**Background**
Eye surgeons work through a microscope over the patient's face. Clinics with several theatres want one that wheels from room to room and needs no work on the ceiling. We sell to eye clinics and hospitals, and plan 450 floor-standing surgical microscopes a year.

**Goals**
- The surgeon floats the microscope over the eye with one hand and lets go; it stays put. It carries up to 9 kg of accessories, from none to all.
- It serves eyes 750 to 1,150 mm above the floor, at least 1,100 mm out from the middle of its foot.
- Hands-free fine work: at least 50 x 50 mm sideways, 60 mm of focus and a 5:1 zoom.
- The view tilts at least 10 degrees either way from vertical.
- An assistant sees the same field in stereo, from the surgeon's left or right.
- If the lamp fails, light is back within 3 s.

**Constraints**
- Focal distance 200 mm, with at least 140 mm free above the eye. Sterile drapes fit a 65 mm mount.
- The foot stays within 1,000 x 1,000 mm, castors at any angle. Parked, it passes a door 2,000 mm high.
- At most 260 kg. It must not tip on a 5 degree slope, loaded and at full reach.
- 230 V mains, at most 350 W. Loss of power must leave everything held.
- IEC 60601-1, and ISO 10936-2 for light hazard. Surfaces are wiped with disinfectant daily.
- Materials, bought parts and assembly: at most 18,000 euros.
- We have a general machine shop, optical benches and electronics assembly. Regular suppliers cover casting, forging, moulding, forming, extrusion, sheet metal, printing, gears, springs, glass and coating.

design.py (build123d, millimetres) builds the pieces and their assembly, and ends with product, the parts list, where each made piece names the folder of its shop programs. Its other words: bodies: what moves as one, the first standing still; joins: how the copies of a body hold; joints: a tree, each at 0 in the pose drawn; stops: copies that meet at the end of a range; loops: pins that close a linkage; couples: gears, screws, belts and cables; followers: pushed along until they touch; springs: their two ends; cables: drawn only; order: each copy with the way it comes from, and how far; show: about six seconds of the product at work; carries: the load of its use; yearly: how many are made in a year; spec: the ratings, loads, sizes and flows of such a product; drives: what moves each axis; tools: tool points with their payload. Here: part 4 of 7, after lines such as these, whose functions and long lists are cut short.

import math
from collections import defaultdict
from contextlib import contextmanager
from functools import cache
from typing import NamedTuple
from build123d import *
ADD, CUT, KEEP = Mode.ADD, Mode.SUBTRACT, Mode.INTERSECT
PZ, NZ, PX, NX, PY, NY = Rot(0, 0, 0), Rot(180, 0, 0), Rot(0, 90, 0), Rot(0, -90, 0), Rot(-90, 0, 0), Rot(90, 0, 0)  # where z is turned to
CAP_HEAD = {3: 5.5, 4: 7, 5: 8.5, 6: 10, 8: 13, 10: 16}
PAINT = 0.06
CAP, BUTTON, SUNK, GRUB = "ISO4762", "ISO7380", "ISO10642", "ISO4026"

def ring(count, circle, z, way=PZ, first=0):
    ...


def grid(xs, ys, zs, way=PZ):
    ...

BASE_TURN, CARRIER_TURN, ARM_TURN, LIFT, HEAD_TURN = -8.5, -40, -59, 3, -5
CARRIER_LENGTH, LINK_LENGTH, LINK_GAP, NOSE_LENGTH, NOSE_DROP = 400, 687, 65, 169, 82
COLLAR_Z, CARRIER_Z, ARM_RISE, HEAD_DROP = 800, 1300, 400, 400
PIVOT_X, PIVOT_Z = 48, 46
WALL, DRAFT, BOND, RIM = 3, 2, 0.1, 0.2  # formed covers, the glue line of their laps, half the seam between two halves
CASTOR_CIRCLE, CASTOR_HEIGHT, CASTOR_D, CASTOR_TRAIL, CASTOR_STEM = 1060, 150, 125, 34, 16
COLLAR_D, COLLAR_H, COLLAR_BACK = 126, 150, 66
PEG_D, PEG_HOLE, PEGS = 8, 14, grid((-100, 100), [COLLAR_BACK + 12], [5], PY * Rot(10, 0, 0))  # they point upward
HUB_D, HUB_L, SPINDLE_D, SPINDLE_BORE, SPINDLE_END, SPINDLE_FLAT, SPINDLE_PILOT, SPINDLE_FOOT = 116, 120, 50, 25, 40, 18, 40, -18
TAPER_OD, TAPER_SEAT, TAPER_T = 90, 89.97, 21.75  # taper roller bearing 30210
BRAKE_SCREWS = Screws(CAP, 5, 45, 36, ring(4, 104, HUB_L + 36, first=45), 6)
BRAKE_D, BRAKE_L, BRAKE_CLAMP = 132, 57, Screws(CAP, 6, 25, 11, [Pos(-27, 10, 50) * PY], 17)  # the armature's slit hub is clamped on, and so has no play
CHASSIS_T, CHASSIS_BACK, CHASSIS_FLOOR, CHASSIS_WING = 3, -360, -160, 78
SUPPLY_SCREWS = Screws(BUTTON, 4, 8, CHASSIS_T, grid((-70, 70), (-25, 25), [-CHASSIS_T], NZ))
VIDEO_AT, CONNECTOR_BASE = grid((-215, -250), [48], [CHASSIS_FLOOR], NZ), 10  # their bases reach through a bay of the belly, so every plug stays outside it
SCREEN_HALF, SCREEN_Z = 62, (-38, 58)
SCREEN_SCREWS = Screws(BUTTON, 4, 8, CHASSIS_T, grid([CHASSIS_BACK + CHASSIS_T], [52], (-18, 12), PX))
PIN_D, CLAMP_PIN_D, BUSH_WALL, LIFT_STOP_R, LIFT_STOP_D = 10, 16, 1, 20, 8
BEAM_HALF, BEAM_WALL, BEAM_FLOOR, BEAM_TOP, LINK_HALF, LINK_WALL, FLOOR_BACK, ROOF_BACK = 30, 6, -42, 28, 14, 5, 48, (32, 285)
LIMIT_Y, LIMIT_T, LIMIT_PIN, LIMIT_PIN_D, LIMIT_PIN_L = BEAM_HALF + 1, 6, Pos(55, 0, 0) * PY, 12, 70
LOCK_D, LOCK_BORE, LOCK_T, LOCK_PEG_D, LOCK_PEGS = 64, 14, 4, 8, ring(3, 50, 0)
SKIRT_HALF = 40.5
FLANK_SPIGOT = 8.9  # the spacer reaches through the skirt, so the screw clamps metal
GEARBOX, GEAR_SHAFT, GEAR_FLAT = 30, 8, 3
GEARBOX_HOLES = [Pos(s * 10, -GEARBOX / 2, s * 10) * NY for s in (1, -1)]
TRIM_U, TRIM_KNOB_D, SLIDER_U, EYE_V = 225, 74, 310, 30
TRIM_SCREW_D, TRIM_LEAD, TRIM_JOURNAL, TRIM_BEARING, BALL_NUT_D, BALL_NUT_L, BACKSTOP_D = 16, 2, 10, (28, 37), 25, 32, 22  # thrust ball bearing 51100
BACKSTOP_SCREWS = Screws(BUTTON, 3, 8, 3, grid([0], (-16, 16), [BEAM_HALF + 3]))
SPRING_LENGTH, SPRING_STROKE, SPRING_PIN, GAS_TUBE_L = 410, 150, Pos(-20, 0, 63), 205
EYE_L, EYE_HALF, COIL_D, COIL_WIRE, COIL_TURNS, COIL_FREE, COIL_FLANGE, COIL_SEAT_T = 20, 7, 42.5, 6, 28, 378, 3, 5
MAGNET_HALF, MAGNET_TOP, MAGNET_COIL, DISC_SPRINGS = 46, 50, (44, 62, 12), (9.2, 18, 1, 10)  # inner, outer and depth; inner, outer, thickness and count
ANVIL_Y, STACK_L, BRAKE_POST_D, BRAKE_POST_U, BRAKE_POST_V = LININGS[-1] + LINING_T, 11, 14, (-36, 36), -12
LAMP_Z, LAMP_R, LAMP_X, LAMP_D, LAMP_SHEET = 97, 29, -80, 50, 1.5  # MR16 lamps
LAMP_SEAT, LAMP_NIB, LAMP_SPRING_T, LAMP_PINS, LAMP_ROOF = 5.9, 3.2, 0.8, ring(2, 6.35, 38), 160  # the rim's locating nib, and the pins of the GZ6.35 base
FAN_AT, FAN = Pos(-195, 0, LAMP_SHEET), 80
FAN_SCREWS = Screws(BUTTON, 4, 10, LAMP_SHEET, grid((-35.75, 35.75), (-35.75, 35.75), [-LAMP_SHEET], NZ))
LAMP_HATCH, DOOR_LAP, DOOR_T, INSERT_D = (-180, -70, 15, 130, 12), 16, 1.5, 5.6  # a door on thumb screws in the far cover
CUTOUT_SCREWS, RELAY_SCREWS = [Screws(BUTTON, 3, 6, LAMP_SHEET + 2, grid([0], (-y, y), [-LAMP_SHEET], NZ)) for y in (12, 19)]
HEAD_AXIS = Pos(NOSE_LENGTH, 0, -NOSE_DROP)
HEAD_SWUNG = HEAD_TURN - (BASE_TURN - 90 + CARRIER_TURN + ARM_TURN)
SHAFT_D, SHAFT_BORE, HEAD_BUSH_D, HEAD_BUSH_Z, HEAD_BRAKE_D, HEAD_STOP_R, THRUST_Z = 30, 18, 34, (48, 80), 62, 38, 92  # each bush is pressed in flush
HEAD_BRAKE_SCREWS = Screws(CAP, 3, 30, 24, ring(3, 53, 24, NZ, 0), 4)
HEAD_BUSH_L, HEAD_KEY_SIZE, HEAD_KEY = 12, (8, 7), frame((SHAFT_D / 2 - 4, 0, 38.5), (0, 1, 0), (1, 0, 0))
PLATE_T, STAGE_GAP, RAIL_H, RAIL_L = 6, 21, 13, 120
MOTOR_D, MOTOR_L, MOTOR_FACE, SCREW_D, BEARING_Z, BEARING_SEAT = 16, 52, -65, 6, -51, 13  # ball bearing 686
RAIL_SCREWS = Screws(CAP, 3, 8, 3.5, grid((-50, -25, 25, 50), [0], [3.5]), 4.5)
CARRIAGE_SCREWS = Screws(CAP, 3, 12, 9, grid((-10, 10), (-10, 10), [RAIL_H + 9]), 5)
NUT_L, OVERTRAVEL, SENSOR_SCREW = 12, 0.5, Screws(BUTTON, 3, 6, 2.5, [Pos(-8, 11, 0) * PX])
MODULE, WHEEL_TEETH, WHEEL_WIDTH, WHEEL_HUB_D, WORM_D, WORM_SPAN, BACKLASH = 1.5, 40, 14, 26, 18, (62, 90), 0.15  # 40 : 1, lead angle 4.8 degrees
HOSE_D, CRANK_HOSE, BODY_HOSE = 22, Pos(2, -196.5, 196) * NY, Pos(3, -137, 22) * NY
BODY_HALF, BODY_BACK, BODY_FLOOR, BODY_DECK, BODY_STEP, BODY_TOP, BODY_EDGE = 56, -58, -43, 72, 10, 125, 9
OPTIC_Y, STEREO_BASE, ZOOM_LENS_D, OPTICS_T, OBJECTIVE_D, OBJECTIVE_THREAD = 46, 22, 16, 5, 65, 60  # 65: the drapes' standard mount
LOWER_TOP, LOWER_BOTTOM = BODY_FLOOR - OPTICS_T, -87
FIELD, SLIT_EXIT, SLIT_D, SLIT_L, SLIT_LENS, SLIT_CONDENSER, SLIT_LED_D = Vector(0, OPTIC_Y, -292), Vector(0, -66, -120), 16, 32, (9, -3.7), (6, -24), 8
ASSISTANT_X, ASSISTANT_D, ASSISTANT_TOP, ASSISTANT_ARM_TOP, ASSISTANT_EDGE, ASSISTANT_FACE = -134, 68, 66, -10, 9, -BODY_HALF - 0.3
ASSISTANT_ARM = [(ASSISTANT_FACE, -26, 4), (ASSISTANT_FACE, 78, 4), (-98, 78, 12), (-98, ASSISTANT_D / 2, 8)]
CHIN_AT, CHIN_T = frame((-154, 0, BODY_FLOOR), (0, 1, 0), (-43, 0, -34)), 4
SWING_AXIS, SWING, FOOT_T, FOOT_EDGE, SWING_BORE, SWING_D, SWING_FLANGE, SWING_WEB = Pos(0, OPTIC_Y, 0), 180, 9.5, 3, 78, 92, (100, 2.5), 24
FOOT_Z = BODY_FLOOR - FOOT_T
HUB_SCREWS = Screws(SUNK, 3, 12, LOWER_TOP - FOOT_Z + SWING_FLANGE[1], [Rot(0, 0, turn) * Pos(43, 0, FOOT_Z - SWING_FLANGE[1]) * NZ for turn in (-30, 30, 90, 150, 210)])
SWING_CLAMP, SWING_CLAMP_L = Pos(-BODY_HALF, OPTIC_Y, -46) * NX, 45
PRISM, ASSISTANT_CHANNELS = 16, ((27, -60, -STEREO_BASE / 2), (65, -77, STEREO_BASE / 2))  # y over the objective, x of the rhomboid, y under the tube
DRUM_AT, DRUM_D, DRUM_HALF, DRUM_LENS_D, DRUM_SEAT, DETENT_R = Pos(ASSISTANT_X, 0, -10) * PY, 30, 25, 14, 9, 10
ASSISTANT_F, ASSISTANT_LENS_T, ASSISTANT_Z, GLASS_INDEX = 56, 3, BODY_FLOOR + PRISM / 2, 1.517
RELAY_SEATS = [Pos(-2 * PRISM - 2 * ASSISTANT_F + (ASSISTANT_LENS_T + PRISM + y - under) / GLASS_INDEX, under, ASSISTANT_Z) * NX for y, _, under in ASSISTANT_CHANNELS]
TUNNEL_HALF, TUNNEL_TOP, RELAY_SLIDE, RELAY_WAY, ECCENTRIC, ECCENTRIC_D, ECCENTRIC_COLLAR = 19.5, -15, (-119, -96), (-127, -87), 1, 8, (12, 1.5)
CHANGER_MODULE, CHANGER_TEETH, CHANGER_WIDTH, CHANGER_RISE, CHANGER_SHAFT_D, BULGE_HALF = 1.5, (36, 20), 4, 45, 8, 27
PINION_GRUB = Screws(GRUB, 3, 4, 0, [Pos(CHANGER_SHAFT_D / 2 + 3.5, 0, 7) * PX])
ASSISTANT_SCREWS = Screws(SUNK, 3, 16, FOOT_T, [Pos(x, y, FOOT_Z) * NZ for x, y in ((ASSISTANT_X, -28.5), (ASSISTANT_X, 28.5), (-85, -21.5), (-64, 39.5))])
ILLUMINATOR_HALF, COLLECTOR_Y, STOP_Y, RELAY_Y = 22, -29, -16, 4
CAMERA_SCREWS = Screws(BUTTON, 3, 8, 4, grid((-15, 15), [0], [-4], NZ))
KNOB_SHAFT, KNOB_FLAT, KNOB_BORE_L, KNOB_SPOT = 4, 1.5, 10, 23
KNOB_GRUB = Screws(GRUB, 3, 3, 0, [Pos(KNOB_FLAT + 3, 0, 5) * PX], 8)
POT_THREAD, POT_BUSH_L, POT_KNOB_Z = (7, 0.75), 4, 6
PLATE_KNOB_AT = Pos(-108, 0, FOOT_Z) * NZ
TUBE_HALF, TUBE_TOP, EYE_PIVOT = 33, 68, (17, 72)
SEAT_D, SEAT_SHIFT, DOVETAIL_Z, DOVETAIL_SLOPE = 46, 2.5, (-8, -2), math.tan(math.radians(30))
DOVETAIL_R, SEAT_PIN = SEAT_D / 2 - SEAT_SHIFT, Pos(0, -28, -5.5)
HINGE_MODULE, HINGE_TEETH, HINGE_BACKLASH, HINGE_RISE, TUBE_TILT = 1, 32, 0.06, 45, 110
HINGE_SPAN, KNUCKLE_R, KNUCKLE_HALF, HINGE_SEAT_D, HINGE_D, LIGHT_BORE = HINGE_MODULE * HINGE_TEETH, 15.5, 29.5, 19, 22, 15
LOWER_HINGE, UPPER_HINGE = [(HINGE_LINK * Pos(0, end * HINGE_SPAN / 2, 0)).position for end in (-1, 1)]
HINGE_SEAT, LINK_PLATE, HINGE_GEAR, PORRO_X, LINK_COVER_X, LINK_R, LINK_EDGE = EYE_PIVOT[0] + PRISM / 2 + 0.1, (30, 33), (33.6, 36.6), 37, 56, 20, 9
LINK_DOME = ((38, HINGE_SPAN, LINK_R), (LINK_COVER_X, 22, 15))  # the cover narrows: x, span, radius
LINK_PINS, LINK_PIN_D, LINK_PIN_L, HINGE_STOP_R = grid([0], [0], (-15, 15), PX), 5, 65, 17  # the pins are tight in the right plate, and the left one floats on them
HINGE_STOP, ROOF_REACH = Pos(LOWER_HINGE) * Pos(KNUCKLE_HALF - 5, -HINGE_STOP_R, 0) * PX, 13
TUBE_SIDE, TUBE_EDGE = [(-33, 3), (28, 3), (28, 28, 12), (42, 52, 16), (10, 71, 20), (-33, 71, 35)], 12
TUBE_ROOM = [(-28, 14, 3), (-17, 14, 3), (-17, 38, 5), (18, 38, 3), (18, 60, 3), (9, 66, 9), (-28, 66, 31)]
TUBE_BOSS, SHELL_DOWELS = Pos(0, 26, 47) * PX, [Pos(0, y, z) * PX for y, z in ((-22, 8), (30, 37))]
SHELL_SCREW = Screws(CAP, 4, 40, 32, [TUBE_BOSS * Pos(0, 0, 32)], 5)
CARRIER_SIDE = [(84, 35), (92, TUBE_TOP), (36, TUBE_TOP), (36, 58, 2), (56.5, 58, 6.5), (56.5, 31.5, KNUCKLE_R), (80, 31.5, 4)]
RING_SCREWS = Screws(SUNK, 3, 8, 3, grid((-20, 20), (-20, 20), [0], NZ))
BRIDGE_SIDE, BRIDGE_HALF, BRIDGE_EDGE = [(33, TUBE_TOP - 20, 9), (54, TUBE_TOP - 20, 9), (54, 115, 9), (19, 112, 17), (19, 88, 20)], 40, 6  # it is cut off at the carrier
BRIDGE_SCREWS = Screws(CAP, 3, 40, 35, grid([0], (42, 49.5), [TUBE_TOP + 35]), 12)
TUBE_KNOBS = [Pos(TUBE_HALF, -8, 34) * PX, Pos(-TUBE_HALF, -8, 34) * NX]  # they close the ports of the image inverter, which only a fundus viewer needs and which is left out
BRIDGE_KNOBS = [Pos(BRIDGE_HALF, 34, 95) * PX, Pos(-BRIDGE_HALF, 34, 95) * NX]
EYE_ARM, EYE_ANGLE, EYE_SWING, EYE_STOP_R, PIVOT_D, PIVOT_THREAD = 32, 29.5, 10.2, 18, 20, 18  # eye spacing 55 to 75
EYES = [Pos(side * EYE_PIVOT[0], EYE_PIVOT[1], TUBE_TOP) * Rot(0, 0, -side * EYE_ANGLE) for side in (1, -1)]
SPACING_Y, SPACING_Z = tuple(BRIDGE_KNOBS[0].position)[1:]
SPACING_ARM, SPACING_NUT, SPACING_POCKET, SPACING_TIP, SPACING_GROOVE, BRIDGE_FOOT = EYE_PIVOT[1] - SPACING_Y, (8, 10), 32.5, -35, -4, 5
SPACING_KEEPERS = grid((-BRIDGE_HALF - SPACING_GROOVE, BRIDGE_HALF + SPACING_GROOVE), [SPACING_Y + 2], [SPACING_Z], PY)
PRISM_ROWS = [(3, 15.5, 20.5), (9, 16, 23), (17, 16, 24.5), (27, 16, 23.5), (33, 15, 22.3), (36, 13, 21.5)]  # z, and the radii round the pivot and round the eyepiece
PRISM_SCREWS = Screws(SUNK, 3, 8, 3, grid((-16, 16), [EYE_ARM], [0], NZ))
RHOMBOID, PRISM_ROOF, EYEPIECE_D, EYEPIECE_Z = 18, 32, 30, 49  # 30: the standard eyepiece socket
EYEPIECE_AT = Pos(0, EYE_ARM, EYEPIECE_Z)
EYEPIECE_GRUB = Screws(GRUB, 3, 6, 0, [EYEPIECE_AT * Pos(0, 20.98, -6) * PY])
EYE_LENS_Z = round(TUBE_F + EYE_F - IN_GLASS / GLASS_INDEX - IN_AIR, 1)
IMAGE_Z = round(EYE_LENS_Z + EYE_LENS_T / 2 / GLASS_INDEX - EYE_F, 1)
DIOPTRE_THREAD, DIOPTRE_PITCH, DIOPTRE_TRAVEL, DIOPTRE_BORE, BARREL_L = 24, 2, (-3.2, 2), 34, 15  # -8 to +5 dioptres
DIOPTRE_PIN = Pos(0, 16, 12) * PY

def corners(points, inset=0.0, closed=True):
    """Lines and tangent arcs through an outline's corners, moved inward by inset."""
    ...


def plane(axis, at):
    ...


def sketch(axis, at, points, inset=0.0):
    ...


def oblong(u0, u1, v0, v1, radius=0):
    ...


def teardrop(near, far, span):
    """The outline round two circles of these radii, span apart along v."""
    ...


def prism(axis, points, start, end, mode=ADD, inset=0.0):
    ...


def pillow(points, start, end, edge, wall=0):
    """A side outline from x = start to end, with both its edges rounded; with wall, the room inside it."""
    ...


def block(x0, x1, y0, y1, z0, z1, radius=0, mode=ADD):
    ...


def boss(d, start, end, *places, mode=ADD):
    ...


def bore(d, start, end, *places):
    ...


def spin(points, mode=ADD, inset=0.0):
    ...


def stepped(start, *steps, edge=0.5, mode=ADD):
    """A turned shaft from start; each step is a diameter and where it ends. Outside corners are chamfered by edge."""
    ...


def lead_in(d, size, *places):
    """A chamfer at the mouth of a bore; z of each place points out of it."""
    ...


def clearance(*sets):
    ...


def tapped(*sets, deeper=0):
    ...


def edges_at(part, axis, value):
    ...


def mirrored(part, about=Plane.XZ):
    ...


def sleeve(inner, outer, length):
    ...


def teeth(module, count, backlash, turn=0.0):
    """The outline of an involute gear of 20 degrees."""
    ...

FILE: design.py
def make_assistant_foot():
    tip, r = CHIN_AT.position.X, ASSISTANT_D / 2
    with BuildPart() as foot:
        with BuildSketch(plane("z", FOOT_Z)) as outline:
            add(Face(corners([(tip, -r, 14), (ASSISTANT_X + 8, -r, 25), (ASSISTANT_X + 24, ASSISTANT_ARM[0][1], 12), *ASSISTANT_ARM, (tip, r, 14)])))
            with Locations((0, OPTIC_Y)):
                Circle(BODY_HALF)
                Rectangle(BODY_HALF + 5, 2 * SWING_WEB, align=(Align.MAX, Align.CENTER))
            fillet([v for v in outline.vertices() if abs(abs(v.Y - OPTIC_Y) - SWING_WEB) < 1e-3], 2.1)
        extrude(amount=FOOT_T)
        fillet(edges_at(foot, "z", FOOT_Z), FOOT_EDGE)
        block(ASSISTANT_FACE, 60, -20, 110, LOWER_TOP - 0.03, 0, mode=CUT)
        bore(SWING_D, FOOT_Z, 0, SWING_AXIS)
        for _, _, y in ASSISTANT_CHANNELS:
            block(ASSISTANT_X - 17.5, ASSISTANT_X + 11, y - PRISM / 2 - 0.04, y + PRISM / 2 + 0.04, BODY_FLOOR - 6.8, 0, 2.6, CUT)  # the pentaprism's pocket
        bore(ECCENTRIC_D, -FOOT_T, 0, PLATE_KNOB_AT)
        bore(ECCENTRIC_COLLAR[0] + 1, -FOOT_T, ECCENTRIC_COLLAR[1] - FOOT_T, PLATE_KNOB_AT)
        bore(4, 0.3, SWING_CLAMP_L, SWING_CLAMP)
        bore(4.2, 12, SWING_CLAMP_L, SWING_CLAMP)
        clearance(ASSISTANT_SCREWS)
    return foot.part


def swing_hub_blank():
    with BuildPart() as hub:
        stepped(FOOT_Z - SWING_FLANGE[1], (SWING_FLANGE[0], FOOT_Z - 0.03), (SWING_D - 0.06, LOWER_TOP), edge=0.4)
        bore(SWING_BORE, FOOT_Z - SWING_FLANGE[1], LOWER_TOP)
    return hub.part


def make_swing_hub():
    with BuildPart() as hub:
        add(swing_hub_blank())
        block(-ILLUMINATOR_HALF - 0.5, ILLUMINATOR_HALF + 0.5, -60, 0, -60, 0, mode=CUT)
        clearance(HUB_SCREWS)
    return hub.part


def make_relay_slide():
    x, y, _ = PLATE_KNOB_AT.position
    with BuildPart() as slide:
        block(*RELAY_SLIDE, 0.03 - TUNNEL_HALF, TUNNEL_HALF - 0.03, BODY_FLOOR, TUNNEL_TOP - 0.06)
        bore(DRUM_LENS_D - 1, -30, 30, *RELAY_SEATS)
        bore(DRUM_LENS_D, 0, 30, *RELAY_SEATS)
        block(x - 1.52, x + 1.52, y - ECCENTRIC - 2, y + ECCENTRIC + 2, BODY_FLOOR, BODY_FLOOR + 4, 1.5, CUT)
        block(*RELAY_SLIDE, -CHANGER_WIDTH / 2 - 0.7, CHANGER_WIDTH / 2 + 0.7, ASSISTANT_Z - 1, 0, mode=CUT)  # the drum's gear dips in here
    return slide.part


def knob_flat(*seats):
    with Locations(*[seat * Pos(KNOB_FLAT + 1, 0, KNOB_BORE_L / 2 + 1) for seat in seats]):
        Box(2, KNOB_SHAFT, KNOB_BORE_L, mode=CUT)


def make_focus_eccentric():
    with BuildPart() as shaft:
        stepped(0.1 - FOOT_T, (ECCENTRIC_COLLAR[0], ECCENTRIC_COLLAR[1] - FOOT_T), (ECCENTRIC_D - 0.04, 1), (KNOB_SHAFT - 0.02, KNOB_BORE_L), edge=0.3)
        knob_flat(Pos(0, 0, 1))
        bore(3, -FOOT_T, 5 - FOOT_T, Pos(0, ECCENTRIC, 0))
    return shaft.part


def make_changer_shaft():
    seat = BULGE_HALF + 0.2
    with BuildPart() as shaft:
        stepped(1 - seat - KNOB_BORE_L, (KNOB_SHAFT - 0.02, -seat), (CHANGER_SHAFT_D - 0.04, seat), (KNOB_SHAFT - 0.02, seat + KNOB_BORE_L - 1), edge=0.3)
        block(CHANGER_SHAFT_D / 2 - 0.5, CHANGER_SHAFT_D, -4, 4, 3, 11, mode=CUT)
        knob_flat(Pos(0, 0, seat), NZ * Pos(0, 0, seat))
    return shaft.part


def drum_lenses(way):
    return [Pos(0, 0, side * STEREO_BASE / 2) * way * Pos(0, 0, DRUM_SEAT) for side in (1, -1)]


def changer_pinion_blank():
    with BuildPart() as blank:
        boss(CHANGER_MODULE * (CHANGER_TEETH[1] + 2), -CHANGER_WIDTH / 2, CHANGER_WIDTH / 2)
        stepped(0, (2 * CHANGER_SHAFT_D, 12))
        bore(CHANGER_SHAFT_D, -CHANGER_WIDTH, 12)
    return blank.part


def make_changer_pinion():
    with BuildPart() as pinion:
        add(changer_pinion_blank())
        prism("z", teeth(CHANGER_MODULE, CHANGER_TEETH[1], BACKLASH), -CHANGER_WIDTH, 12, KEEP)
        tapped(PINION_GRUB)
    return pinion.part


def changer_gear_blank():
    return sleeve(DRUM_D, CHANGER_MODULE * (CHANGER_TEETH[0] + 2), CHANGER_WIDTH)


def make_changer_gear():
    with BuildPart() as gear:
        prism("z", teeth(CHANGER_MODULE, CHANGER_TEETH[0], BACKLASH), 0, CHANGER_WIDTH)
        bore(DRUM_D, 0, CHANGER_WIDTH)
    return gear.part


def changer_drum_blank():
    with BuildPart() as blank:
        stepped(-DRUM_HALF, (DRUM_D + 1, -CHANGER_WIDTH / 2), (DRUM_D + 0.05, CHANGER_WIDTH / 2), (DRUM_D - 0.2, DRUM_HALF), edge=2)
    return blank.part


def make_changer_drum():
    with BuildPart() as drum:
        add(changer_drum_blank())
        bore(DRUM_LENS_D - 1, -DRUM_D, DRUM_D, *drum_lenses(PX), *drum_lenses(PY))
        bore(DRUM_LENS_D, 0, DRUM_D, *drum_lenses(PX), *drum_lenses(NX))
        bore(6, DRUM_HALF - 5.9, DRUM_HALF, PZ, NZ)
        bore(2, -2, 0, *ring(4, 2 * DETENT_R, DRUM_HALF))
    return drum.part


# ---- Binocular tubes
def prism_channel():
    _, y, z = LOWER_HINGE
    half, corner = PRISM / 2 + 0.05, 3.2
    back, step, front, floor = -half - corner, ROOF_REACH + corner, y + half + corner, z - ROOF_REACH - 0.05
    return [(back, floor, corner), (step, floor, corner), (step, z - half), (front, z - half, corner), (front, z + half, corner), (back, z + half, corner)]


def tube_shell_casting(stock=0):
    _, y, z = LOWER_HINGE
    with BuildPart() as shell:
        prism("x", [(u, v - stock * (v == TUBE_SIDE[0][1]), *r) for u, v, *r in TUBE_SIDE], -stock, TUBE_HALF)
        fillet([e for e in edges_at(shell, "x", TUBE_HALF) if e.center().Z > TUBE_SIDE[0][1] + 1], TUBE_EDGE)
        prism("x", [(20, z - KNUCKLE_R), (y, z - KNUCKLE_R), (y, z + KNUCKLE_R), (20, z + KNUCKLE_R)], -stock, KNUCKLE_HALF)
        boss(2 * KNUCKLE_R, -stock, KNUCKLE_HALF, Pos(LOWER_HINGE) * PX)
        boss(2 * KNUCKLE_R - 2, 0, KNUCKLE_HALF + stock, Pos(LOWER_HINGE) * PX)  # the friction washer's seat is milled
        boss(22, -stock, TUBE_HALF + 4, TUBE_BOSS)
        prism("x", TUBE_ROOM, -stock, TUBE_HALF - 6, CUT)
        prism("x", prism_channel(), -stock, (STEREO_BASE + PRISM) / 2 - stock, CUT, stock)
    return shell.part


@cache
def tube_shell():
    with BuildPart() as shell:
        add(tube_shell_casting())
        bore(LIGHT_BORE, 0, LOWER_HINGE.Z, Pos(STEREO_BASE / 2, 0, 0))
        bore(HINGE_SEAT_D, HINGE_SEAT - 1, KNUCKLE_HALF, Pos(LOWER_HINGE) * PX)
        bore(LIGHT_BORE, 0, KNUCKLE_HALF, Pos(LOWER_HINGE) * PX)
        bore(3, 0, 5, *SHELL_DOWELS)
        bore(4, -7, 1, TUBE_KNOBS[0])
        tapped(RING_SCREWS, deeper=1)
    return shell.part


def make_right_tube_shell():
    with BuildPart() as shell:
        add(tube_shell())
        bore(3, -1, 5, HINGE_STOP)
        clearance(SHELL_SCREW)
    return shell.part


def make_left_tube_shell():
    with BuildPart() as shell:
        add(mirrored(tube_shell(), Plane.YZ))
        bore(3.05, -5, 0, *SHELL_DOWELS)  # a slip fit; the dowels are tight in the right shell
        tapped(SHELL_SCREW)
    return shell.part


def make_dovetail_ring():
    (low, high), r = DOVETAIL_Z, SEAT_D / 2
    with BuildPart() as seat:
        spin([(19, low + 0.5), (r - 0.5, low + 0.5), (r, low + 1), (r, high - SEAT_SHIFT / DOVETAIL_SLOPE), (DOVETAIL_R, high), (DOVETAIL_R, 0), (34, 0), (34, 3), (19, 3)])
        with BuildSketch():
            with Locations((0, SEAT_PIN.position.Y - 4.5)):
                SlotCenterToCenter(10, 3.04, rotation=90)
        extrude(amount=3, mode=CUT)
        clearance(RING_SCREWS)
    return seat.part


def make_eye_carrier():
    _, y, z = UPPER_HINGE
    with BuildPart() as carrier:
        prism("x", CARRIER_SIDE, -KNUCKLE_HALF, KNUCKLE_HALF)
        prism("y", oblong(-HINGE_SEAT, HINGE_SEAT, z - 10.7, z + 10.7, 3.2), y - PRISM / 2, 100, CUT)
        bore(HINGE_SEAT_D, -KNUCKLE_HALF, KNUCKLE_HALF, Pos(UPPER_HINGE) * PX)
        bore(PIVOT_THREAD, -14.5, 0, *EYES)
        bore(3, -6.5, 0, *[eye * Pos(0, EYE_STOP_R, 0) for eye in EYES])
        tapped(BRIDGE_SCREWS, deeper=4)
    return carrier.part


def make_prism_cover():
    with BuildPart() as cover:
        block(-28, 28, -26, -0.2, 0, 1, 2)
    return cover.part


def hinge_gear_blank():
    with BuildPart() as blank:
        stepped(HINGE_SEAT + 0.1, (HINGE_SEAT_D + 0.03, KNUCKLE_HALF), (HINGE_D - 0.04, HINGE_GEAR[0] + 1), edge=0.3)
        boss(HINGE_SPAN + 2 * HINGE_MODULE, *HINGE_GEAR)
        bore(LIGHT_BORE, 0, HINGE_GEAR[1])
    return blank.part


def make_hinge_gear():
    with BuildPart() as gear:
        add(hinge_gear_blank())
        prism("z", teeth(HINGE_MODULE, HINGE_TEETH, HINGE_BACKLASH), 0, HINGE_GEAR[1], KEEP)
    return gear.part


def link_form(start, end, wall=0):
    with BuildPart() as shape:
        with BuildSketch(plane("x", start)):
            SlotCenterToCenter(HINGE_SPAN, 2 * (LINK_R - wall))
        extrude(amount=end - wall - start)
    return shape.part


def make_link_plate(play=0):
    with BuildPart() as plate:
        add(link_form(*LINK_PLATE))
        bore(HINGE_D, *LINK_PLATE, *grid([0], (-HINGE_SPAN / 2, HINGE_SPAN / 2), [0], PX))
        with BuildSketch(plane("x", LINK_PLATE[0])):
            with BuildLine(mode=Mode.PRIVATE):
                arc = CenterArc((-HINGE_SPAN / 2, 0), HINGE_STOP_R, 180 - HINGE_RISE + 0.3, TUBE_TILT / 2 - 0.6)
            SlotArc(arc, 3.2)
        extrude(amount=LINK_PLATE[1] - LINK_PLATE[0], mode=CUT)
        bore(LINK_PIN_D + play, *LINK_PLATE, *LINK_PINS)
    return plate.part


def make_floating_link_plate():
    return make_link_plate(0.05)


def link_dome(start, wall=0):
    sections = []
    for k, (x, span, r) in enumerate(LINK_DOME):
        with BuildSketch(plane("x", x - k * wall)) as section:
            SlotCenterToCenter(span, 2 * (r - wall) + k * wall / 2)
        sections.append(section.sketch.face())
    with BuildPart() as dome:
        loft(sections, ruled=True)
        fillet(edges_at(dome, "x", LINK_COVER_X - wall), LINK_EDGE - wall)
        add(link_form(start, LINK_DOME[0][0] + wall, wall))
    return dome.part


def make_link_cover(stock=0):
    with BuildPart() as cover:
        add(link_dome(LINK_PLATE[1] - stock))
        add(link_dome(LINK_PLATE[1] - stock, 2.5), mode=CUT)
        boss(14, PORRO_X + PRISM - stock, LINK_COVER_X - 1, PX)  # the prism's seat
    return cover.part


def make_link_shroud():
    """It closes the link's underside between the two knuckles."""
    with BuildPart() as shroud:
        block(-KNUCKLE_HALF, KNUCKLE_HALF, -HINGE_SPAN / 2, HINGE_SPAN / 2, -LINK_R, -11)
        bore(2 * LINK_R - 4, -KNUCKLE_HALF, KNUCKLE_HALF, *grid([0], (-HINGE_SPAN / 2, HINGE_SPAN / 2), [0], PX))
        bore(LINK_PIN_D + 0.2, -KNUCKLE_HALF, KNUCKLE_HALF, LINK_PINS[0])
    return shroud.part


def make_tube_bridge():
    with BuildPart() as bridge:
        add(pillow(BRIDGE_SIDE, -BRIDGE_HALF, BRIDGE_HALF, BRIDGE_EDGE))
        split(bisect_by=plane("z", TUBE_TOP))
        clearance(BRIDGE_SCREWS)
        block(-SPACING_POCKET, SPACING_POCKET, SPACING_Y - SPACING_NUT[1] / 2, SPACING_Y + SPACING_NUT[1] / 2, TUBE_TOP, SPACING_Z + 6, 4.2, CUT)
        for side in (1, -1):
            block(*sorted((side * BRIDGE_FOOT, side * BRIDGE_HALF)), 0, 60, TUBE_TOP, TUBE_TOP + 3.3, mode=CUT)
        bore(SCREW_D + 0.05, -10, 0, *BRIDGE_KNOBS)
        lead_in(SCREW_D + 0.05, 0.4, *BRIDGE_KNOBS)
        bore(3, -1, 20, *SPACING_KEEPERS)
    return bridge.part


def make_spacing_screw():
    with BuildPart() as screw:
        stepped(SPACING_TIP, (SCREW_D, SPACING_GROOVE - 1.55), (3.8, SPACING_GROOVE + 1.55), (SCREW_D, 0.5), (KNOB_SHAFT - 0.02, KNOB_BORE_L), edge=0.2)
        knob_flat(Pos(0, 0, 0.5))
    return screw.part


def make_spacing_nut():
    (length, width), foot = SPACING_NUT, TUBE_TOP + 3.3 - SPACING_Z
    with BuildPart() as nut:
        block(-length / 2, length / 2, 0.03 - width / 2, width / 2 - 0.03, foot, 5.5)
        bore(SCREW_D, -length, length, PX)
        bore(3, foot, foot + 6)
    return nut.part


def make_prism_plate():
    with BuildPart() as plate:
        prism("z", teardrop(*PRISM_ROWS[0][1:], EYE_ARM), 0, 3)
        with BuildSketch(Plane(Rot(0, 0, EYE_ANGLE - 90))):
            with Locations(((SPACING_ARM + 1) / 2, 0)):
                SlotCenterToCenter(SPACING_ARM + 1, 9.4)
            with Locations((SPACING_ARM + 0.3, 0)):
                SlotCenterToCenter(1.4, 3.08, mode=CUT)
        extrude(amount=3)
        bore(PIVOT_D, 0, 3)
        bore(9.4, 0, 3, Pos(0, EYE_STOP_R, 0))
        clearance(PRISM_SCREWS)
    return plate.part


def make_left_prism_plate():
    return mirrored(make_prism_plate(), Plane.YZ)


def make_prism_pivot():
    with BuildPart() as pivot:
        stepped(-7, (PIVOT_THREAD, -2), (PIVOT_THREAD - 1.3, 0), (PIVOT_D - 0.05, 3.6), (25, 6), edge=0.3)
        bore(LIGHT_BORE, -7, 6)
        bore(2.2, 4.6, 6, *ring(2, PIVOT_D, 0))
    return pivot.part


def prism_housing_casting():
    with BuildPart() as housing:
        loft([sketch("z", z, teardrop(near, far, EYE_ARM)).face() for z, near, far in PRISM_ROWS])
        boss(42, -14, 0, EYEPIECE_AT)
        prism("z", teardrop(13.2, 13.2, EYE_ARM), 3, PRISM_ROOF, CUT)
    return housing.part


def make_prism_housing():
    with BuildPart() as housing:
        add(prism_housing_casting())
        bore(EYEPIECE_D, PRISM_ROOF - EYEPIECE_Z, 0, EYEPIECE_AT)
        tapped(PRISM_SCREWS, EYEPIECE_GRUB)
    return housing.part


def make_eyepiece():
    with BuildPart() as barrel:
        stepped(-BARREL_L, (EYEPIECE_D - 0.04, 0), (44, BARREL_L))
        bore(DIOPTRE_THREAD, -BARREL_L, BARREL_L)
        bore(DIOPTRE_BORE, 1.6, BARREL_L)
        lead_in(DIOPTRE_BORE, 0.8, Pos(0, 0, BARREL_L))
        bore(2, -1, 8, DIOPTRE_PIN)
    return barrel.part


def make_dioptre_ring():
    r, collar, neck, stop, shoulder = DIOPTRE_THREAD / 2, DIOPTRE_BORE / 2 - 0.03, 15.7, DIOPTRE_PIN.position.Z - 1 - DIOPTRE_TRAVEL[1], BARREL_L - DIOPTRE_TRAVEL[0]
    with BuildPart() as cell:
        spin([(0, -10), (r - 1, -10), (r, -9), (r, 2), (r - 1.4, 2), (r - 1.4, 5), (collar, 5), (collar, 6), (neck, 6), (neck, 8), (collar, 8), (collar, stop), (neck, stop), (neck, shoulder),
              (20.5, shoulder), (20.5, 28), (19, 30), (19, 35), (15, 36), (15, 42), (0, 42)])
        bore(18, -10, IMAGE_Z)  # the field stop
        bore(22, IMAGE_Z, 42)
        bore(25, EYE_LENS_Z, 42)
        lead_in(25, 0.5, Pos(0, 0, 42))
    return cell.part


# ---- Bought parts
@cache
def make_screw(kind, d, length):
    with BuildPart() as screw:
        boss(d, -length, 0)
        top = {CAP: d, BUTTON: 0.55 * d}.get(kind, 0)
        if kind == CAP:
            boss(CAP_HEAD[d], 0, top)
        if kind == BUTTON:
            head = {3: 5.7, 4: 7.6, 5: 9.5, 6: 10.5, 8: 14}[d] / 2
            spin([(0, 0), (head, 0), (head, 0.25 * top), (0.55 * head, top), (0, top)])
        if kind == SUNK:
            spin([(0, -1.12 * d), (1.12 * d, 0), (0, 0)])
        with BuildSketch(Plane.XY.offset(top)):
            RegularPolygon({CAP: 0.4, GRUB: 0.25}.get(kind, 0.31) * d, 6, major_radius=False)
        extrude(amount=-0.4 * d, mode=CUT)
    return screw.part


@cache
def make_dowel(d, length):
    with BuildPart() as pin:
        stepped(0, (d, length), edge=d / 12)
    return pin.part


@cache
def make_ring(inner, outer, length):
    """Bushes and washers; bearings without their balls and needles"""
    return sleeve(inner, outer, length)


@cache
def make_bush(inner, outer, length):
    with BuildPart() as bush:
        stepped(0, (outer, length), edge=0.4)
        bore(inner, 0, length)
    return bush.part


@cache
def make_circlip(groove, outer):
    with BuildPart() as clip:
        boss(outer, 0, 1)
        boss(3.4, 0, 1, *grid([outer / 2], (-2.6, 2.6), [0]))
        bore(1.5, 0, 1, *grid([outer / 2], (-2.6, 2.6), [0]))
        bore(groove, 0, 1)
        block(0, outer, -1, 1, 0, 1, mode=CUT)
    return clip.part


@cache
def make_hexagon(d, flats, length, stud=0):
    """Nuts and standoffs."""
    with BuildPart() as piece:
        with BuildSketch():
            RegularPolygon(flats / 2, 6, major_radius=False)
        extrude(amount=length)
        bore(d, max(length - 9, 1) if stud else 0, length)
        if stud:
            boss(d, -stud, 0)
    return piece.part


@cache
def make_lens(d, thickness):
    with BuildPart() as lens:
        spin([(0, 0), (d / 2, 0), (d / 2, 0.7 * thickness), (d / 4, thickness, d / 2), (0, thickness)])
    return lens.part


def make_hollow_lens(d, thickness):
    with BuildPart() as lens:
        spin([(0, 0), (d / 2, 0), (d / 2, thickness), (d / 4, thickness / 2, d / 2), (0, thickness / 2)])
    return lens.part


@cache
def make_box(length, width, height):
    """Pads, and cemented prism cubes."""
    with BuildPart() as piece:
        block(-length / 2, length / 2, -width / 2, width / 2, 0, height)
    return piece.part


@cache
def make_rhomboid(size, offset):
    with BuildPart() as glass:
        prism("x", [(-size / 2, 0), (offset - size / 2, 0), (offset + size / 2, size), (size / 2, size)], -size / 2, size / 2)
    return glass.part


def make_tube_prism():
    with BuildPart() as glass:
        prism("z", oblong(-PRISM / 2, PRISM / 2, -PRISM / 2, PRISM / 2)[:3], -PRISM / 2, PRISM / 2)
    return glass.part


def make_roof_prism():
    with BuildPart() as glass:
        block(-PRISM / 2, PRISM / 2, -PRISM / 2, ROOF_REACH, -ROOF_REACH, PRISM / 2)
        with Locations(Rot(45, 0, 0) * Rot(0, 45, 0)):
            Box(40, 80, 40, align=(Align.MIN, Align.CENTER, Align.MAX), mode=KEEP)
    return glass.part


def make_pentaprism():
    """Without the ridge of its roof"""
    half, reach = PRISM / 2, PRISM * math.tan(math.radians(22.5))
    with BuildPart() as glass:
        prism("y", [(-half, 0), (half, 0), (half + reach, PRISM), (half, PRISM + reach), (-half, PRISM)], -half, half)
    return glass.part


def make_potentiometer():
    with BuildPart() as case:
        stepped(-6.5, (9.8, 0), (POT_THREAD[0], POT_BUSH_L), edge=0.3)
        stepped(-3.05, (7.1, -0.95), (KNOB_SHAFT + 0.03, POT_BUSH_L), edge=0, mode=CUT)
    return case.part


def make_potentiometer_shaft():
    with BuildPart() as shaft:
        stepped(-3, (7, -1), (KNOB_SHAFT - 0.02, POT_KNOB_Z + KNOB_BORE_L), edge=0)
        knob_flat(Pos(0, 0, POT_KNOB_Z))
    return shaft.part


def make_shaft_knob(d, height):
    with BuildPart() as knob:
        add(make_knob(d, height, KNOB_SHAFT, -KNOB_BORE_L))
        bore(KNOB_GRUB.d, -4, d, *KNOB_GRUB.places)
    return knob.part


def make_porro_prism():
    long, short = (HINGE_SPAN + PRISM) / 2, (HINGE_SPAN - PRISM) / 2
    with BuildPart() as glass:
        prism("z", [(PORRO_X, -long), (PORRO_X + PRISM, -short), (PORRO_X + PRISM, short), (PORRO_X, long)], -PRISM / 2, PRISM / 2)
    return glass.part


def make_friction_ring():
    with BuildPart() as cord:
        with Locations((0, 0, 7)):
            Torus(16.35, 0.75)
    return cord.part


def make_ball_plunger():
    with BuildPart() as plunger:
        boss(4, -9, 0)
        bore(2.56, -3, 0)
        block(-0.3, 0.3, -2, 2, -9, -8.3, mode=CUT)
    return plunger.part


def make_plunger_ball():
    with BuildPart() as ball:
        with Locations((0, 0, -0.45)):
            Sphere(1.25)
    return ball.part


def make_tube_clamp_screw(length):
    with BuildPart() as screw:
        add(Pos(0, 0, length) * make_knob(9, 10, 4, length - 8))
        spin([(0, 0), (2, 2 * DOVETAIL_SLOPE), (2, 10), (0, 10)])
    return screw.part


@cache
def make_knob(d, height, stud, stud_length):
    with BuildPart() as knob:
        spin([(0, 0), (0.42 * d, 0), (d / 2, 0.4 * height, 3), (0.47 * d, height, min(d, height) / 5), (0, height)])
        with Locations(*ring(12, 1.06 * d, 0.7 * height)):
            Cylinder(0.06 * d, height, mode=CUT)
        boss(stud, *sorted((0, -stud_length)), mode=ADD if stud_length > 0 else CUT)
    return knob.part


def make_skirt_spacer():
    with BuildPart() as spacer:
        stepped(-WALL - PAINT, (FLANK_SPIGOT, 0), (12, SKIRT_HALF - WALL - BEAM_HALF), edge=0)
        bore(6.2, -WALL - 1, SKIRT_HALF)
    return spacer.part


def make_panel_peg():
    with BuildPart() as peg:
        r = PEG_D / 2
        spin([(0, -11), (r - 0.5, -11), (r, -10), (r, 23), (1.5, 29), (0, 29)])
    return peg.part


def make_key(width=4, height=4):
    with BuildPart() as key:
        block(-width / 2, width / 2, -9, 9, 0, height, width / 2 - 0.01)
    return key.part


def make_plug():
    with BuildPart() as plug:
        spin([(0, -6), (3.7, -6), (4.08, -4), (4.08, 0), (10.5, 0), (9, 3.5, 3), (0, 4.5)])
    return plug.part


def make_grommet(d, length=5):
    with BuildPart() as grommet:
        spin([(d / 2 - 1.5, -length), (d / 2 - 0.3, -length), (d / 2 + 0.25, 2 - length), (d / 2 + 0.25, 0), (d / 2 + 1.5, 0), (d / 2 + 1.5, 1.5, 1), (d / 2 - 1.5, 1.5, 1)])
    return grommet.part


def make_hose_collar():
    with BuildPart() as collar:
        spin([(6.5, -5), (7.7, -5), (8.25, -3), (8.25, 0), (HOSE_D / 2 + 2, 0), (HOSE_D / 2 + 2, 7, 1), (HOSE_D / 2, 7), (HOSE_D / 2, 1.5), (6.5, 1.5)])
    return collar.part


def make_earth_lug():
    with BuildPart() as lug:
        block(-4, 15, -4, 4, 0, 0.8, 3.9)
        block(7, 14, -2.5, 2.5, 0.8, 4)
        bore(4.3, 0, 1)
    return lug.part


def make_castor_stem():
    with BuildPart() as stem:
        stepped(-44, (24, -38), (18, -12), (48, 0), (CASTOR_STEM, 28))
    return stem.part


def castor_axle():
    return Pos(CASTOR_TRAIL, 0, CASTOR_D / 2 - CASTOR_HEIGHT) * PY


def make_castor_body():
    with BuildPart() as body:
        boss(CASTOR_D - 8, -19, 19, castor_axle())
        boss(38, -70, -13)
        boss(48, -24, -12.05)
        stepped(-44.05, (24.1, -37.95), (18.1, -12), edge=0, mode=CUT)
        bore(12.1, -20, 20, castor_axle())
    return body.part


def make_castor_pedal():
    with BuildPart() as pedal:
        prism("y", [(82, -112), (98, -96, 8), (102, -60), (82, -54)], -12, 12)
        prism("y", [(80, -62), (118, -56, 3), (118, -48, 3), (74, -52)], -18, 18)
        bore(CASTOR_D - 8, -19, 19, castor_axle())
    return pedal.part


def make_castor_wheels():
    with BuildPart() as wheels:
        spin([(0, -41), (52, -38), (52, -19.1), (6, -19.1), (6, 19.1), (52, 19.1), (52, 38), (0, 41)])
    return wheels.part


def make_castor_tyre():
    with BuildPart() as tyre:
        spin([(52, 20), (CASTOR_D / 2, 20, 6), (CASTOR_D / 2, 37, 6), (52, 37)])
    return tyre.part


def make_foot_panel():
    with BuildPart() as panel:
        back = COLLAR_BACK + 12
        prism("y", oblong(-122, 122, -362, 26, 14), back, back + 24)
        prism("x", oblong(back + 20, back + 48, -190, -160, 12), -110, 110)
        for x in (-55, 55):
            prism("y", oblong(x - 35, x + 35, -335, -205, 10), back + 24, back + 36)
        boss(26, 24, 62, Pos(0, back, -90) * PY)
        boss(30, 24, 32, *grid((-85, 85), [back], (-50, -115), PY))
        eyes = [peg * Pos(0, (PEG_HOLE - PEG_D) / 2, 0) for peg in PEGS]
        bore(PEG_HOLE, -3, 28, *eyes)
        lead_in(PEG_HOLE, 6, *[eye * Pos(0, 0, -3) * NZ for eye in eyes])
    return panel.part


def make_taper_outer():
    with BuildPart() as race:
        spin([(41.4, TAPER_T - 17), (TAPER_OD / 2, TAPER_T - 17), (TAPER_OD / 2, TAPER_T, 1.5), (36.7, TAPER_T)])
    return race.part


def make_taper_inner():
    with BuildPart() as race:
        spin([(SPINDLE_D / 2, 0, 1.5), (34, 0), (34, 3), (41.1, 5.7), (37.2, 19.8), (30, 18), (30, 20), (SPINDLE_D / 2, 20)])
    return race.part


def make_slotted_nut():
    with BuildPart() as nut:
        stepped(0, (61, 2), (70, 11))
        bore(SPINDLE_D, 0, 11)
        with Locations(*ring(4, 70, 6)):
            Box(5, 6, 12, mode=CUT)
    return nut.part


def make_swivel_brake():
    with BuildPart() as magnet:
        spin([(37, 0), (BRAKE_D / 2, 0), (BRAKE_D / 2, 42), (26, 42), (26, 22), (48, 22), (48, 15.8), (37, 15.8)])
        clearance(BRAKE_SCREWS.at(Pos(0, 0, -HUB_L)))
    return magnet.part


def make_swivel_armature():
    with BuildPart() as rotor:
        stepped(16, (94, 22), (50, 43), (68, BRAKE_L), edge=0)
        with BuildPart(mode=CUT):
            boss(SPINDLE_END, 16, BRAKE_L)
            block(SPINDLE_FLAT + 0.01, 40, -40, 40, 16, BRAKE_L, mode=CUT)
        block(-40, 0, -1, 1, 26, BRAKE_L, mode=CUT)
        clearance(BRAKE_CLAMP)
        tapped(BRAKE_CLAMP, deeper=6)
    return rotor.part


def make_head_brake():
    with BuildPart() as magnet:
        spin([(19, 20), (HEAD_BRAKE_D / 2, 20), (HEAD_BRAKE_D / 2, 48), (21.3, 48), (21.3, 34), (24, 34), (24, 29.8), (19, 29.8)])
        clearance(HEAD_BRAKE_SCREWS)
    return magnet.part


def make_head_armature():
    with BuildPart() as rotor:
        stepped(30, (47.4, 34), (42, 47), edge=0)
        bore(SHAFT_D, 30, 47)
        block(0, SHAFT_D / 2 + 3.3, -HEAD_KEY_SIZE[0] / 2, HEAD_KEY_SIZE[0] / 2, 30, 47, mode=CUT)  # keyway to DIN 6885
    return rotor.part


@cache
def make_locking_disc():
    """z runs from the middle of its teeth; without them"""
    with BuildPart() as disc:
        boss(LOCK_D, 0, LOCK_T)
        boss(LOCK_PEG_D, LOCK_T, LOCK_T + LIMIT_T - 0.5, *LOCK_PEGS)
        bore(LOCK_BORE + 0.05, 0, LOCK_T)
    return disc.part

def make_gas_spring_tube():
    start = EYE_L + COIL_SEAT_T
    with BuildPart() as tube:
        boss(10, EYE_L - 9, start, PX)
        boss(28, start, start + GAS_TUBE_L, PX)
        bore(14.1, start + 10, start + GAS_TUBE_L, PX)
    return tube.part


def make_gas_spring_rod():
    start = EYE_L + COIL_SEAT_T
    with BuildPart() as rod:
        boss(10, EYE_L - 9, start, NX)
        boss(14, start, start + SPRING_STROKE + 45, NX)
    return rod.part


def make_gas_spring_eye():
    with BuildPart() as eye:
        prism("y", [(-10, -10, 9.9), (EYE_L, -10), (EYE_L, 10), (-10, 10, 9.9)], -EYE_HALF, EYE_HALF)
        bore(10, EYE_L - 11, EYE_L, PX)
        bore(PIN_D + 0.1, -EYE_HALF, EYE_HALF, PY)
    return eye.part


def make_gearbox_case():
    with BuildPart() as case:
        Box(GEARBOX, GEARBOX, GEARBOX)
        for way in (PX, PY):
            bore(19, 0, 11.05, way)
            bore(14.06, 0, GEARBOX / 2, way)
        bore(4, -7, 0, *GEARBOX_HOLES)
    return case.part


def make_gearbox_bevel():
    """Both bevels are alike, and without their teeth"""
    with BuildPart() as gear:
        spin([(0, 6), (5.8, 6), (9, 9.2), (9, 11), (7, 11), (7, GEARBOX / 2), (0, GEARBOX / 2)])
        with BuildPart(mode=CUT):
            boss(GEAR_SHAFT, 0, GEARBOX)
            block(GEAR_FLAT + 0.02, 9, -9, 9, 0, GEARBOX, mode=CUT)
    return gear.part


def make_balance_screw():
    """Without its ball track"""
    with BuildPart() as screw:
        stepped(6, (GEAR_SHAFT - 0.01, 16), (TRIM_JOURNAL - 0.01, TRIM_BEARING[1]), (20, TRIM_BEARING[1] + 5), (TRIM_SCREW_D, 171))
        block(GEAR_FLAT, 9, -9, 9, 0, 15.5, mode=CUT)
    return screw.part


def make_backstop_case():
    with BuildPart() as case:
        boss(BACKSTOP_D - 0.05, GEARBOX / 2 + 1, BEAM_HALF)
        block(-13, 13, -21, 21, BEAM_HALF, BEAM_HALF + 3, 10)
        stepped(GEARBOX / 2, (GEAR_SHAFT + 0.03, 19.95), (16.1, 28.05), (GEAR_SHAFT + 0.03, 34), edge=0, mode=CUT)
        clearance(BACKSTOP_SCREWS)
    return case.part


def make_backstop_shaft():
    with BuildPart() as shaft:
        stepped(6, (GEAR_SHAFT - 0.02, 20), (16, 28), (GEAR_SHAFT - 0.02, 55))
        block(GEAR_FLAT, 9, -9, 9, 0, 15.5, mode=CUT)
        block(GEAR_FLAT, 9, -9, 9, 43, 55, mode=CUT)
    return shaft.part


def make_gearmotor():
    with BuildPart() as motor:
        stepped(-MOTOR_L, (MOTOR_D - 1, 10 - MOTOR_L), (MOTOR_D - 0.04, 0), edge=0.3)
        stepped(-8.05, (5.1, -5.95), (3.06, 0), edge=0, mode=CUT)
    return motor.part


def make_gearmotor_shaft():
    with BuildPart() as shaft:
        stepped(-8, (5, -6), (3, 10), edge=0)
        block(1, 3, -3, 3, 2, 10, mode=CUT)
    return shaft.part


def supply(length, width):
    with BuildPart() as case:
        block(-length / 2, length / 2, -width / 2, width / 2, 0, 30, 1)
        block(length / 2 - 14, length / 2, 5 - width / 2, width / 2 - 5, 16, 30, mode=CUT)
        bore(5, 29, 30, *grid(range(-60, 50, 12), range(-36, 37, 12), [0]))
        tapped(SUPPLY_SCREWS)
    return case.part


def make_supply():
    return supply(215, 115)


def make_lamp_supply():
    return supply(159, 97)


def make_inlet():
    with BuildPart() as inlet:
        block(-25, 25, -15.5, 15.5, 0, 3, 2)
        block(-23.6, 23.6, -13.6, 13.6, -28, 0)
        prism("y", [(-24.2, -CHASSIS_T), (-23.5, -8), (23.5, -8), (24.2, -CHASSIS_T)], -5, 5)
        block(-12, 12, -8, 8, -14, 3, 2, CUT)
        block(15, 23, -9, 9, 3, 6, 1)
    return inlet.part


def make_earth_pin():
    with BuildPart() as pin:
        stepped(-10, (6, 0), (14, CONNECTOR_BASE), (6, CONNECTOR_BASE + 15))  # 6 mm equipotential pin to DIN 42801
    return pin.part


def make_socket(base=2, length=10):
    with BuildPart() as socket:
        stepped(-8, (10, 0), (14, base), (9.6, base + length))
        bore(6, base + 2, base + length)
    return socket.part


def make_lamp_plug():
    with BuildPart() as plug:
        stepped(5, (6, 12), (10, 23))
        boss(7, 0, 22, Pos(0, 0, 18) * NY)
    return plug.part


def make_touch_panel():
    with BuildPart() as panel:
        prism("x", oblong(-SCREEN_HALF, SCREEN_HALF, *SCREEN_Z, 3), -384, CHASSIS_BACK)
        prism("x", oblong(-SCREEN_HALF, SCREEN_HALF, *SCREEN_Z), -384, -383, CUT, 5)
        tapped(SCREEN_SCREWS)
    return panel.part


def make_lamp():
    with BuildPart() as lamp:
        spin([(21, 0), (LAMP_D / 2, 0), (LAMP_D / 2, 2.5), (23, 2.5), (20, 18, 25), (8, 28), (8, 38), (0, 38), (0, 8), (3, 9), (3, 24), (8, 24), (18, 16, 20)])
        boss(1, 0, 7, *LAMP_PINS)
        block(LAMP_D / 2 - 1, LAMP_D / 2 + 1.8, 0.05 - LAMP_NIB / 2, LAMP_NIB / 2 - 0.05, 0, 2)
    return lamp.part


def make_lamp_holder():
    with BuildPart() as holder:
        stepped(38, (17, 48), edge=1)
        bore(1, 0, 8, *LAMP_PINS)
    return holder.part


def make_fan():
    with BuildPart() as fan:
        block(-FAN / 2, FAN / 2, -FAN / 2, FAN / 2, 0, 25, 4)
        bore(FAN - 4, 0, 25)
        boss(32, 0, 23)
        with Locations(*ring(4, 52, 1.5)):
            Box(28, 3, 3)
        with Locations(*ring(7, 50, 13, Rot(40, 0, 0))):
            Box(22, 18, 1.2)
        tapped(FAN_SCREWS)
    return fan.part


def make_cutout():
    with BuildPart() as thermostat:
        block(-8, 8, -16, 16, 0, 2, 5)
        boss(15, 2, 12)
        clearance(CUTOUT_SCREWS)
    return thermostat.part


def make_current_sensor():
    with BuildPart() as sensor:
        block(-6, 6, -16, 16, 0, 2, 3)
        block(-4, 4, -7, 7, 2, 13)
        bore(6, -4, 4, Pos(0, 0, 7) * PX)
        clearance(CUTOUT_SCREWS)
    return sensor.part


def make_door_insert():
    with BuildPart() as insert:
        stepped(-WALL - 1.5, (8, -WALL), (INSERT_D + 0.06, 0), edge=0.3)
        bore(4, -WALL - 2, 0)
    return insert.part


def make_lamp_relay():
    with BuildPart() as relay:
        block(-6.5, 6.5, -23, 23, 0, 2, 3)
        block(-6.5, 6.5, -14.5, 14.5, 2, 18)
        clearance(RELAY_SCREWS)
    return relay.part


def make_slit_led():
    with BuildPart() as led:
        stepped(0, (SLIT_LED_D - 0.06, 1.5), (3.5, 3.5), edge=0)
    return led.part


def make_o_ring(inner, cord):
    with BuildPart() as seal:
        Torus((inner + cord) / 2, cord / 2)
    return seal.part


def make_disc_springs():
    inner, outer, thickness, count = DISC_SPRINGS
    cone = STACK_L / count - thickness
    with BuildPart() as stack:
        boss(outer, 0, STACK_L)
        bore(inner, 0, STACK_L)
        for z in [STACK_L * k / count for k in range(1, count, 2)]:
            spin([(inner / 2 + thickness, z), (outer / 2 + cone, z - cone), (outer / 2 + cone, z + cone)], CUT)
    return stack.part


@cache
def make_button(d, length):
    with BuildPart() as button:
        stepped(-length, (d, 0), (1.5 * d, d / 4), (1.2 * d, d * d / 12))
    return button.part


def make_rail():
    with BuildPart() as rail:
        prism("x", [(-6, 0), (6, 0), (6, 4), (5, 5), (6, 6), (6, 8), (-6, 8), (-6, 6), (-5, 5), (-6, 4)], -RAIL_L / 2, RAIL_L / 2)
        clearance(RAIL_SCREWS)
    return rail.part


def make_carriage():
    with BuildPart() as carriage:
        block(-22.7, 22.7, -13.5, 13.5, 3, RAIL_H)
        prism("x", [(-6, 0), (6, 0), (6, 4), (5, 5), (6, 6), (6, 8), (-6, 8), (-6, 6), (-5, 5), (-6, 4)], -25, 25, CUT, -0.03)
        bore(3, -12.5, -9, *CARRIAGE_SCREWS.places)
    return carriage.part


def make_limit_sensor():
    with BuildPart() as sensor:
        block(-STAGE_GAP / 2, -8, -1, 15, -4, 4)
        clearance(SENSOR_SCREW)
    return sensor.part


def make_camera():
    with BuildPart() as camera:
        block(-20, 20, -16, 16, 0, 23, 2)
        bore(12, 0, 5)
        tapped(CAMERA_SCREWS)
    return camera.part


def make_eyecup():
    with BuildPart() as cup:
        spin([(14.6, 36), (16.5, 36), (16.5, 41), (19, 45), (19, 49), (16, 49), (13, 42), (14.6, 42)])
    return cup.part


# ---- Frames of the links
HANDLE = Rot(0, 0, BASE_TURN) * Pos(0, 0, COLLAR_Z)
BASE = Rot(0, 0, BASE_TURN + 45)
COLUMN_TOP = Rot(0, 0, BASE_TURN - 90) * Pos(0, 0, CARRIER_Z)
CARRIER = COLUMN_TOP * Rot(0, 0, CARRIER_TURN)
ARM = CARRIER * Pos(CARRIER_LENGTH, 0, ARM_RISE) * Rot(0, 0, ARM_TURN)
BEAM = ARM * Pos(PIVOT_X, 0, PIVOT_Z) * Rot(0, -LIFT, 0)
LINK = Pos(0, 0, LINK_GAP) * BEAM
NOSE = BEAM * Pos(LINK_LENGTH, 0, 0) * Rot(0, LIFT, 0)
XY = NOSE * HEAD_AXIS * Rot(0, 0, HEAD_SWUNG)
HEAD = XY * Pos(0, 0, -HEAD_DROP)
TRIM_BOX = BEAM * Pos(TRIM_U, 0, 0)
SPRING_U, _, SPRING_V = ((BEAM * Pos(SLIDER_U, 0, EYE_V)).inverse() * NOSE * SPRING_PIN).position
SPRING = BEAM * Pos(SLIDER_U, 0, EYE_V) * Rot(0, -math.degrees(math.atan2(SPRING_V, SPRING_U)), 0)
SPRING_FITTED = math.hypot(SPRING_U, SPRING_V)
LAMPS = ARM * Pos(LAMP_X, 0, LAMP_Z) * NX

# ---- Assembly, step by step. Set screws, hooks, pegs, the lead screws' nuts, the trunnion's screw and the retaining ring go in with thread locker.
RATINGS = {"Stage motor": {"rated": 50, "peak": 100, "speed": 10}, "Focus motor": {"rated": 285, "peak": 570, "speed": 3.3}, "Changer motor": {"rated": 0.3, "peak": 0.45, "speed": 180}}
PLACES, BODIES, STANDARD = defaultdict(list), defaultdict(list), {}
STEPS, JOINS, JOINTS, STOPS, LOOPS, COUPLES, FOLLOWERS, SPRINGS, DRIVES = [[]], [], [], [], [], [], [], [], []


def spot(place, x=0, y=0, z=0):
    return [round(v, 3) for v in (place * Pos(x, y, z)).position]


def heading(place, x=0, y=0, z=1):
    return [round(v, 7) for v in ((place * Pos(x, y, z)).position - place.position).normalized()]


def copy(piece, body, *places):
    names = [f"{piece}-{len(PLACES[piece]) + k + 1}" for k in range(len(places))]
    PLACES[piece] += places
    if body:  # a spring lies between two
        BODIES[body] += names
    return names


def step(names, way=None, travel=0):
    STEPS[-1].append({"put": names, **({"from": heading(way), "travel": travel} if way else {})})
    return names


def put(piece, body, place, way=None, travel=0, **joins):
    """Puts one copy in, from the side that z of way points to in its own place. press=, glue= ... name what it is joined to."""
    name = step(copy(piece, body, place), way and place * way, travel)[0]
    JOINS.extend([name, other, how] for how, other in joins.items())
    return name


def fasten(body, *sets):
    for screws in sets:
        size = f"M{screws.d}x{screws.length}"
        piece = {CAP: "Cap", BUTTON: "Button", SUNK: "Countersunk", GRUB: "Set"}[screws.kind] + " screw " + size
        STANDARD[piece] = {"bought": f"{screws.kind} {size}", "finish": "stainless steel"}
        for place in screws.places:
            put(piece, body, place, PZ, screws.length + screws.sink + 1)


def dowel(d, length, body, place, way, into, travel=0):
    STANDARD[f"Dowel {d}x{length}"] = {"bought": f"ISO2338 {d}x{length}"}
    return put(f"Dowel {d}x{length}", body, place, way, travel or length + 2, press=into)


def stop_pin(d, length, body, place, into):
    STANDARD[f"Stop pin {d}x{length}"] = {"bought": f"hardened dowel pin ISO 8734, {d} m6 x {length}", "material": "bearing steel 100Cr6", "finish": "ground steel"}
    return put(f"Stop pin {d}x{length}", body, place, PZ, length + 2, press=into)


@contextmanager
def group(name, way, travel):
    STEPS.append([])
    yield
    steps = STEPS.pop()
    STEPS[-1].append({"group": name, "steps": steps})
    step(["@" + name], way, travel)
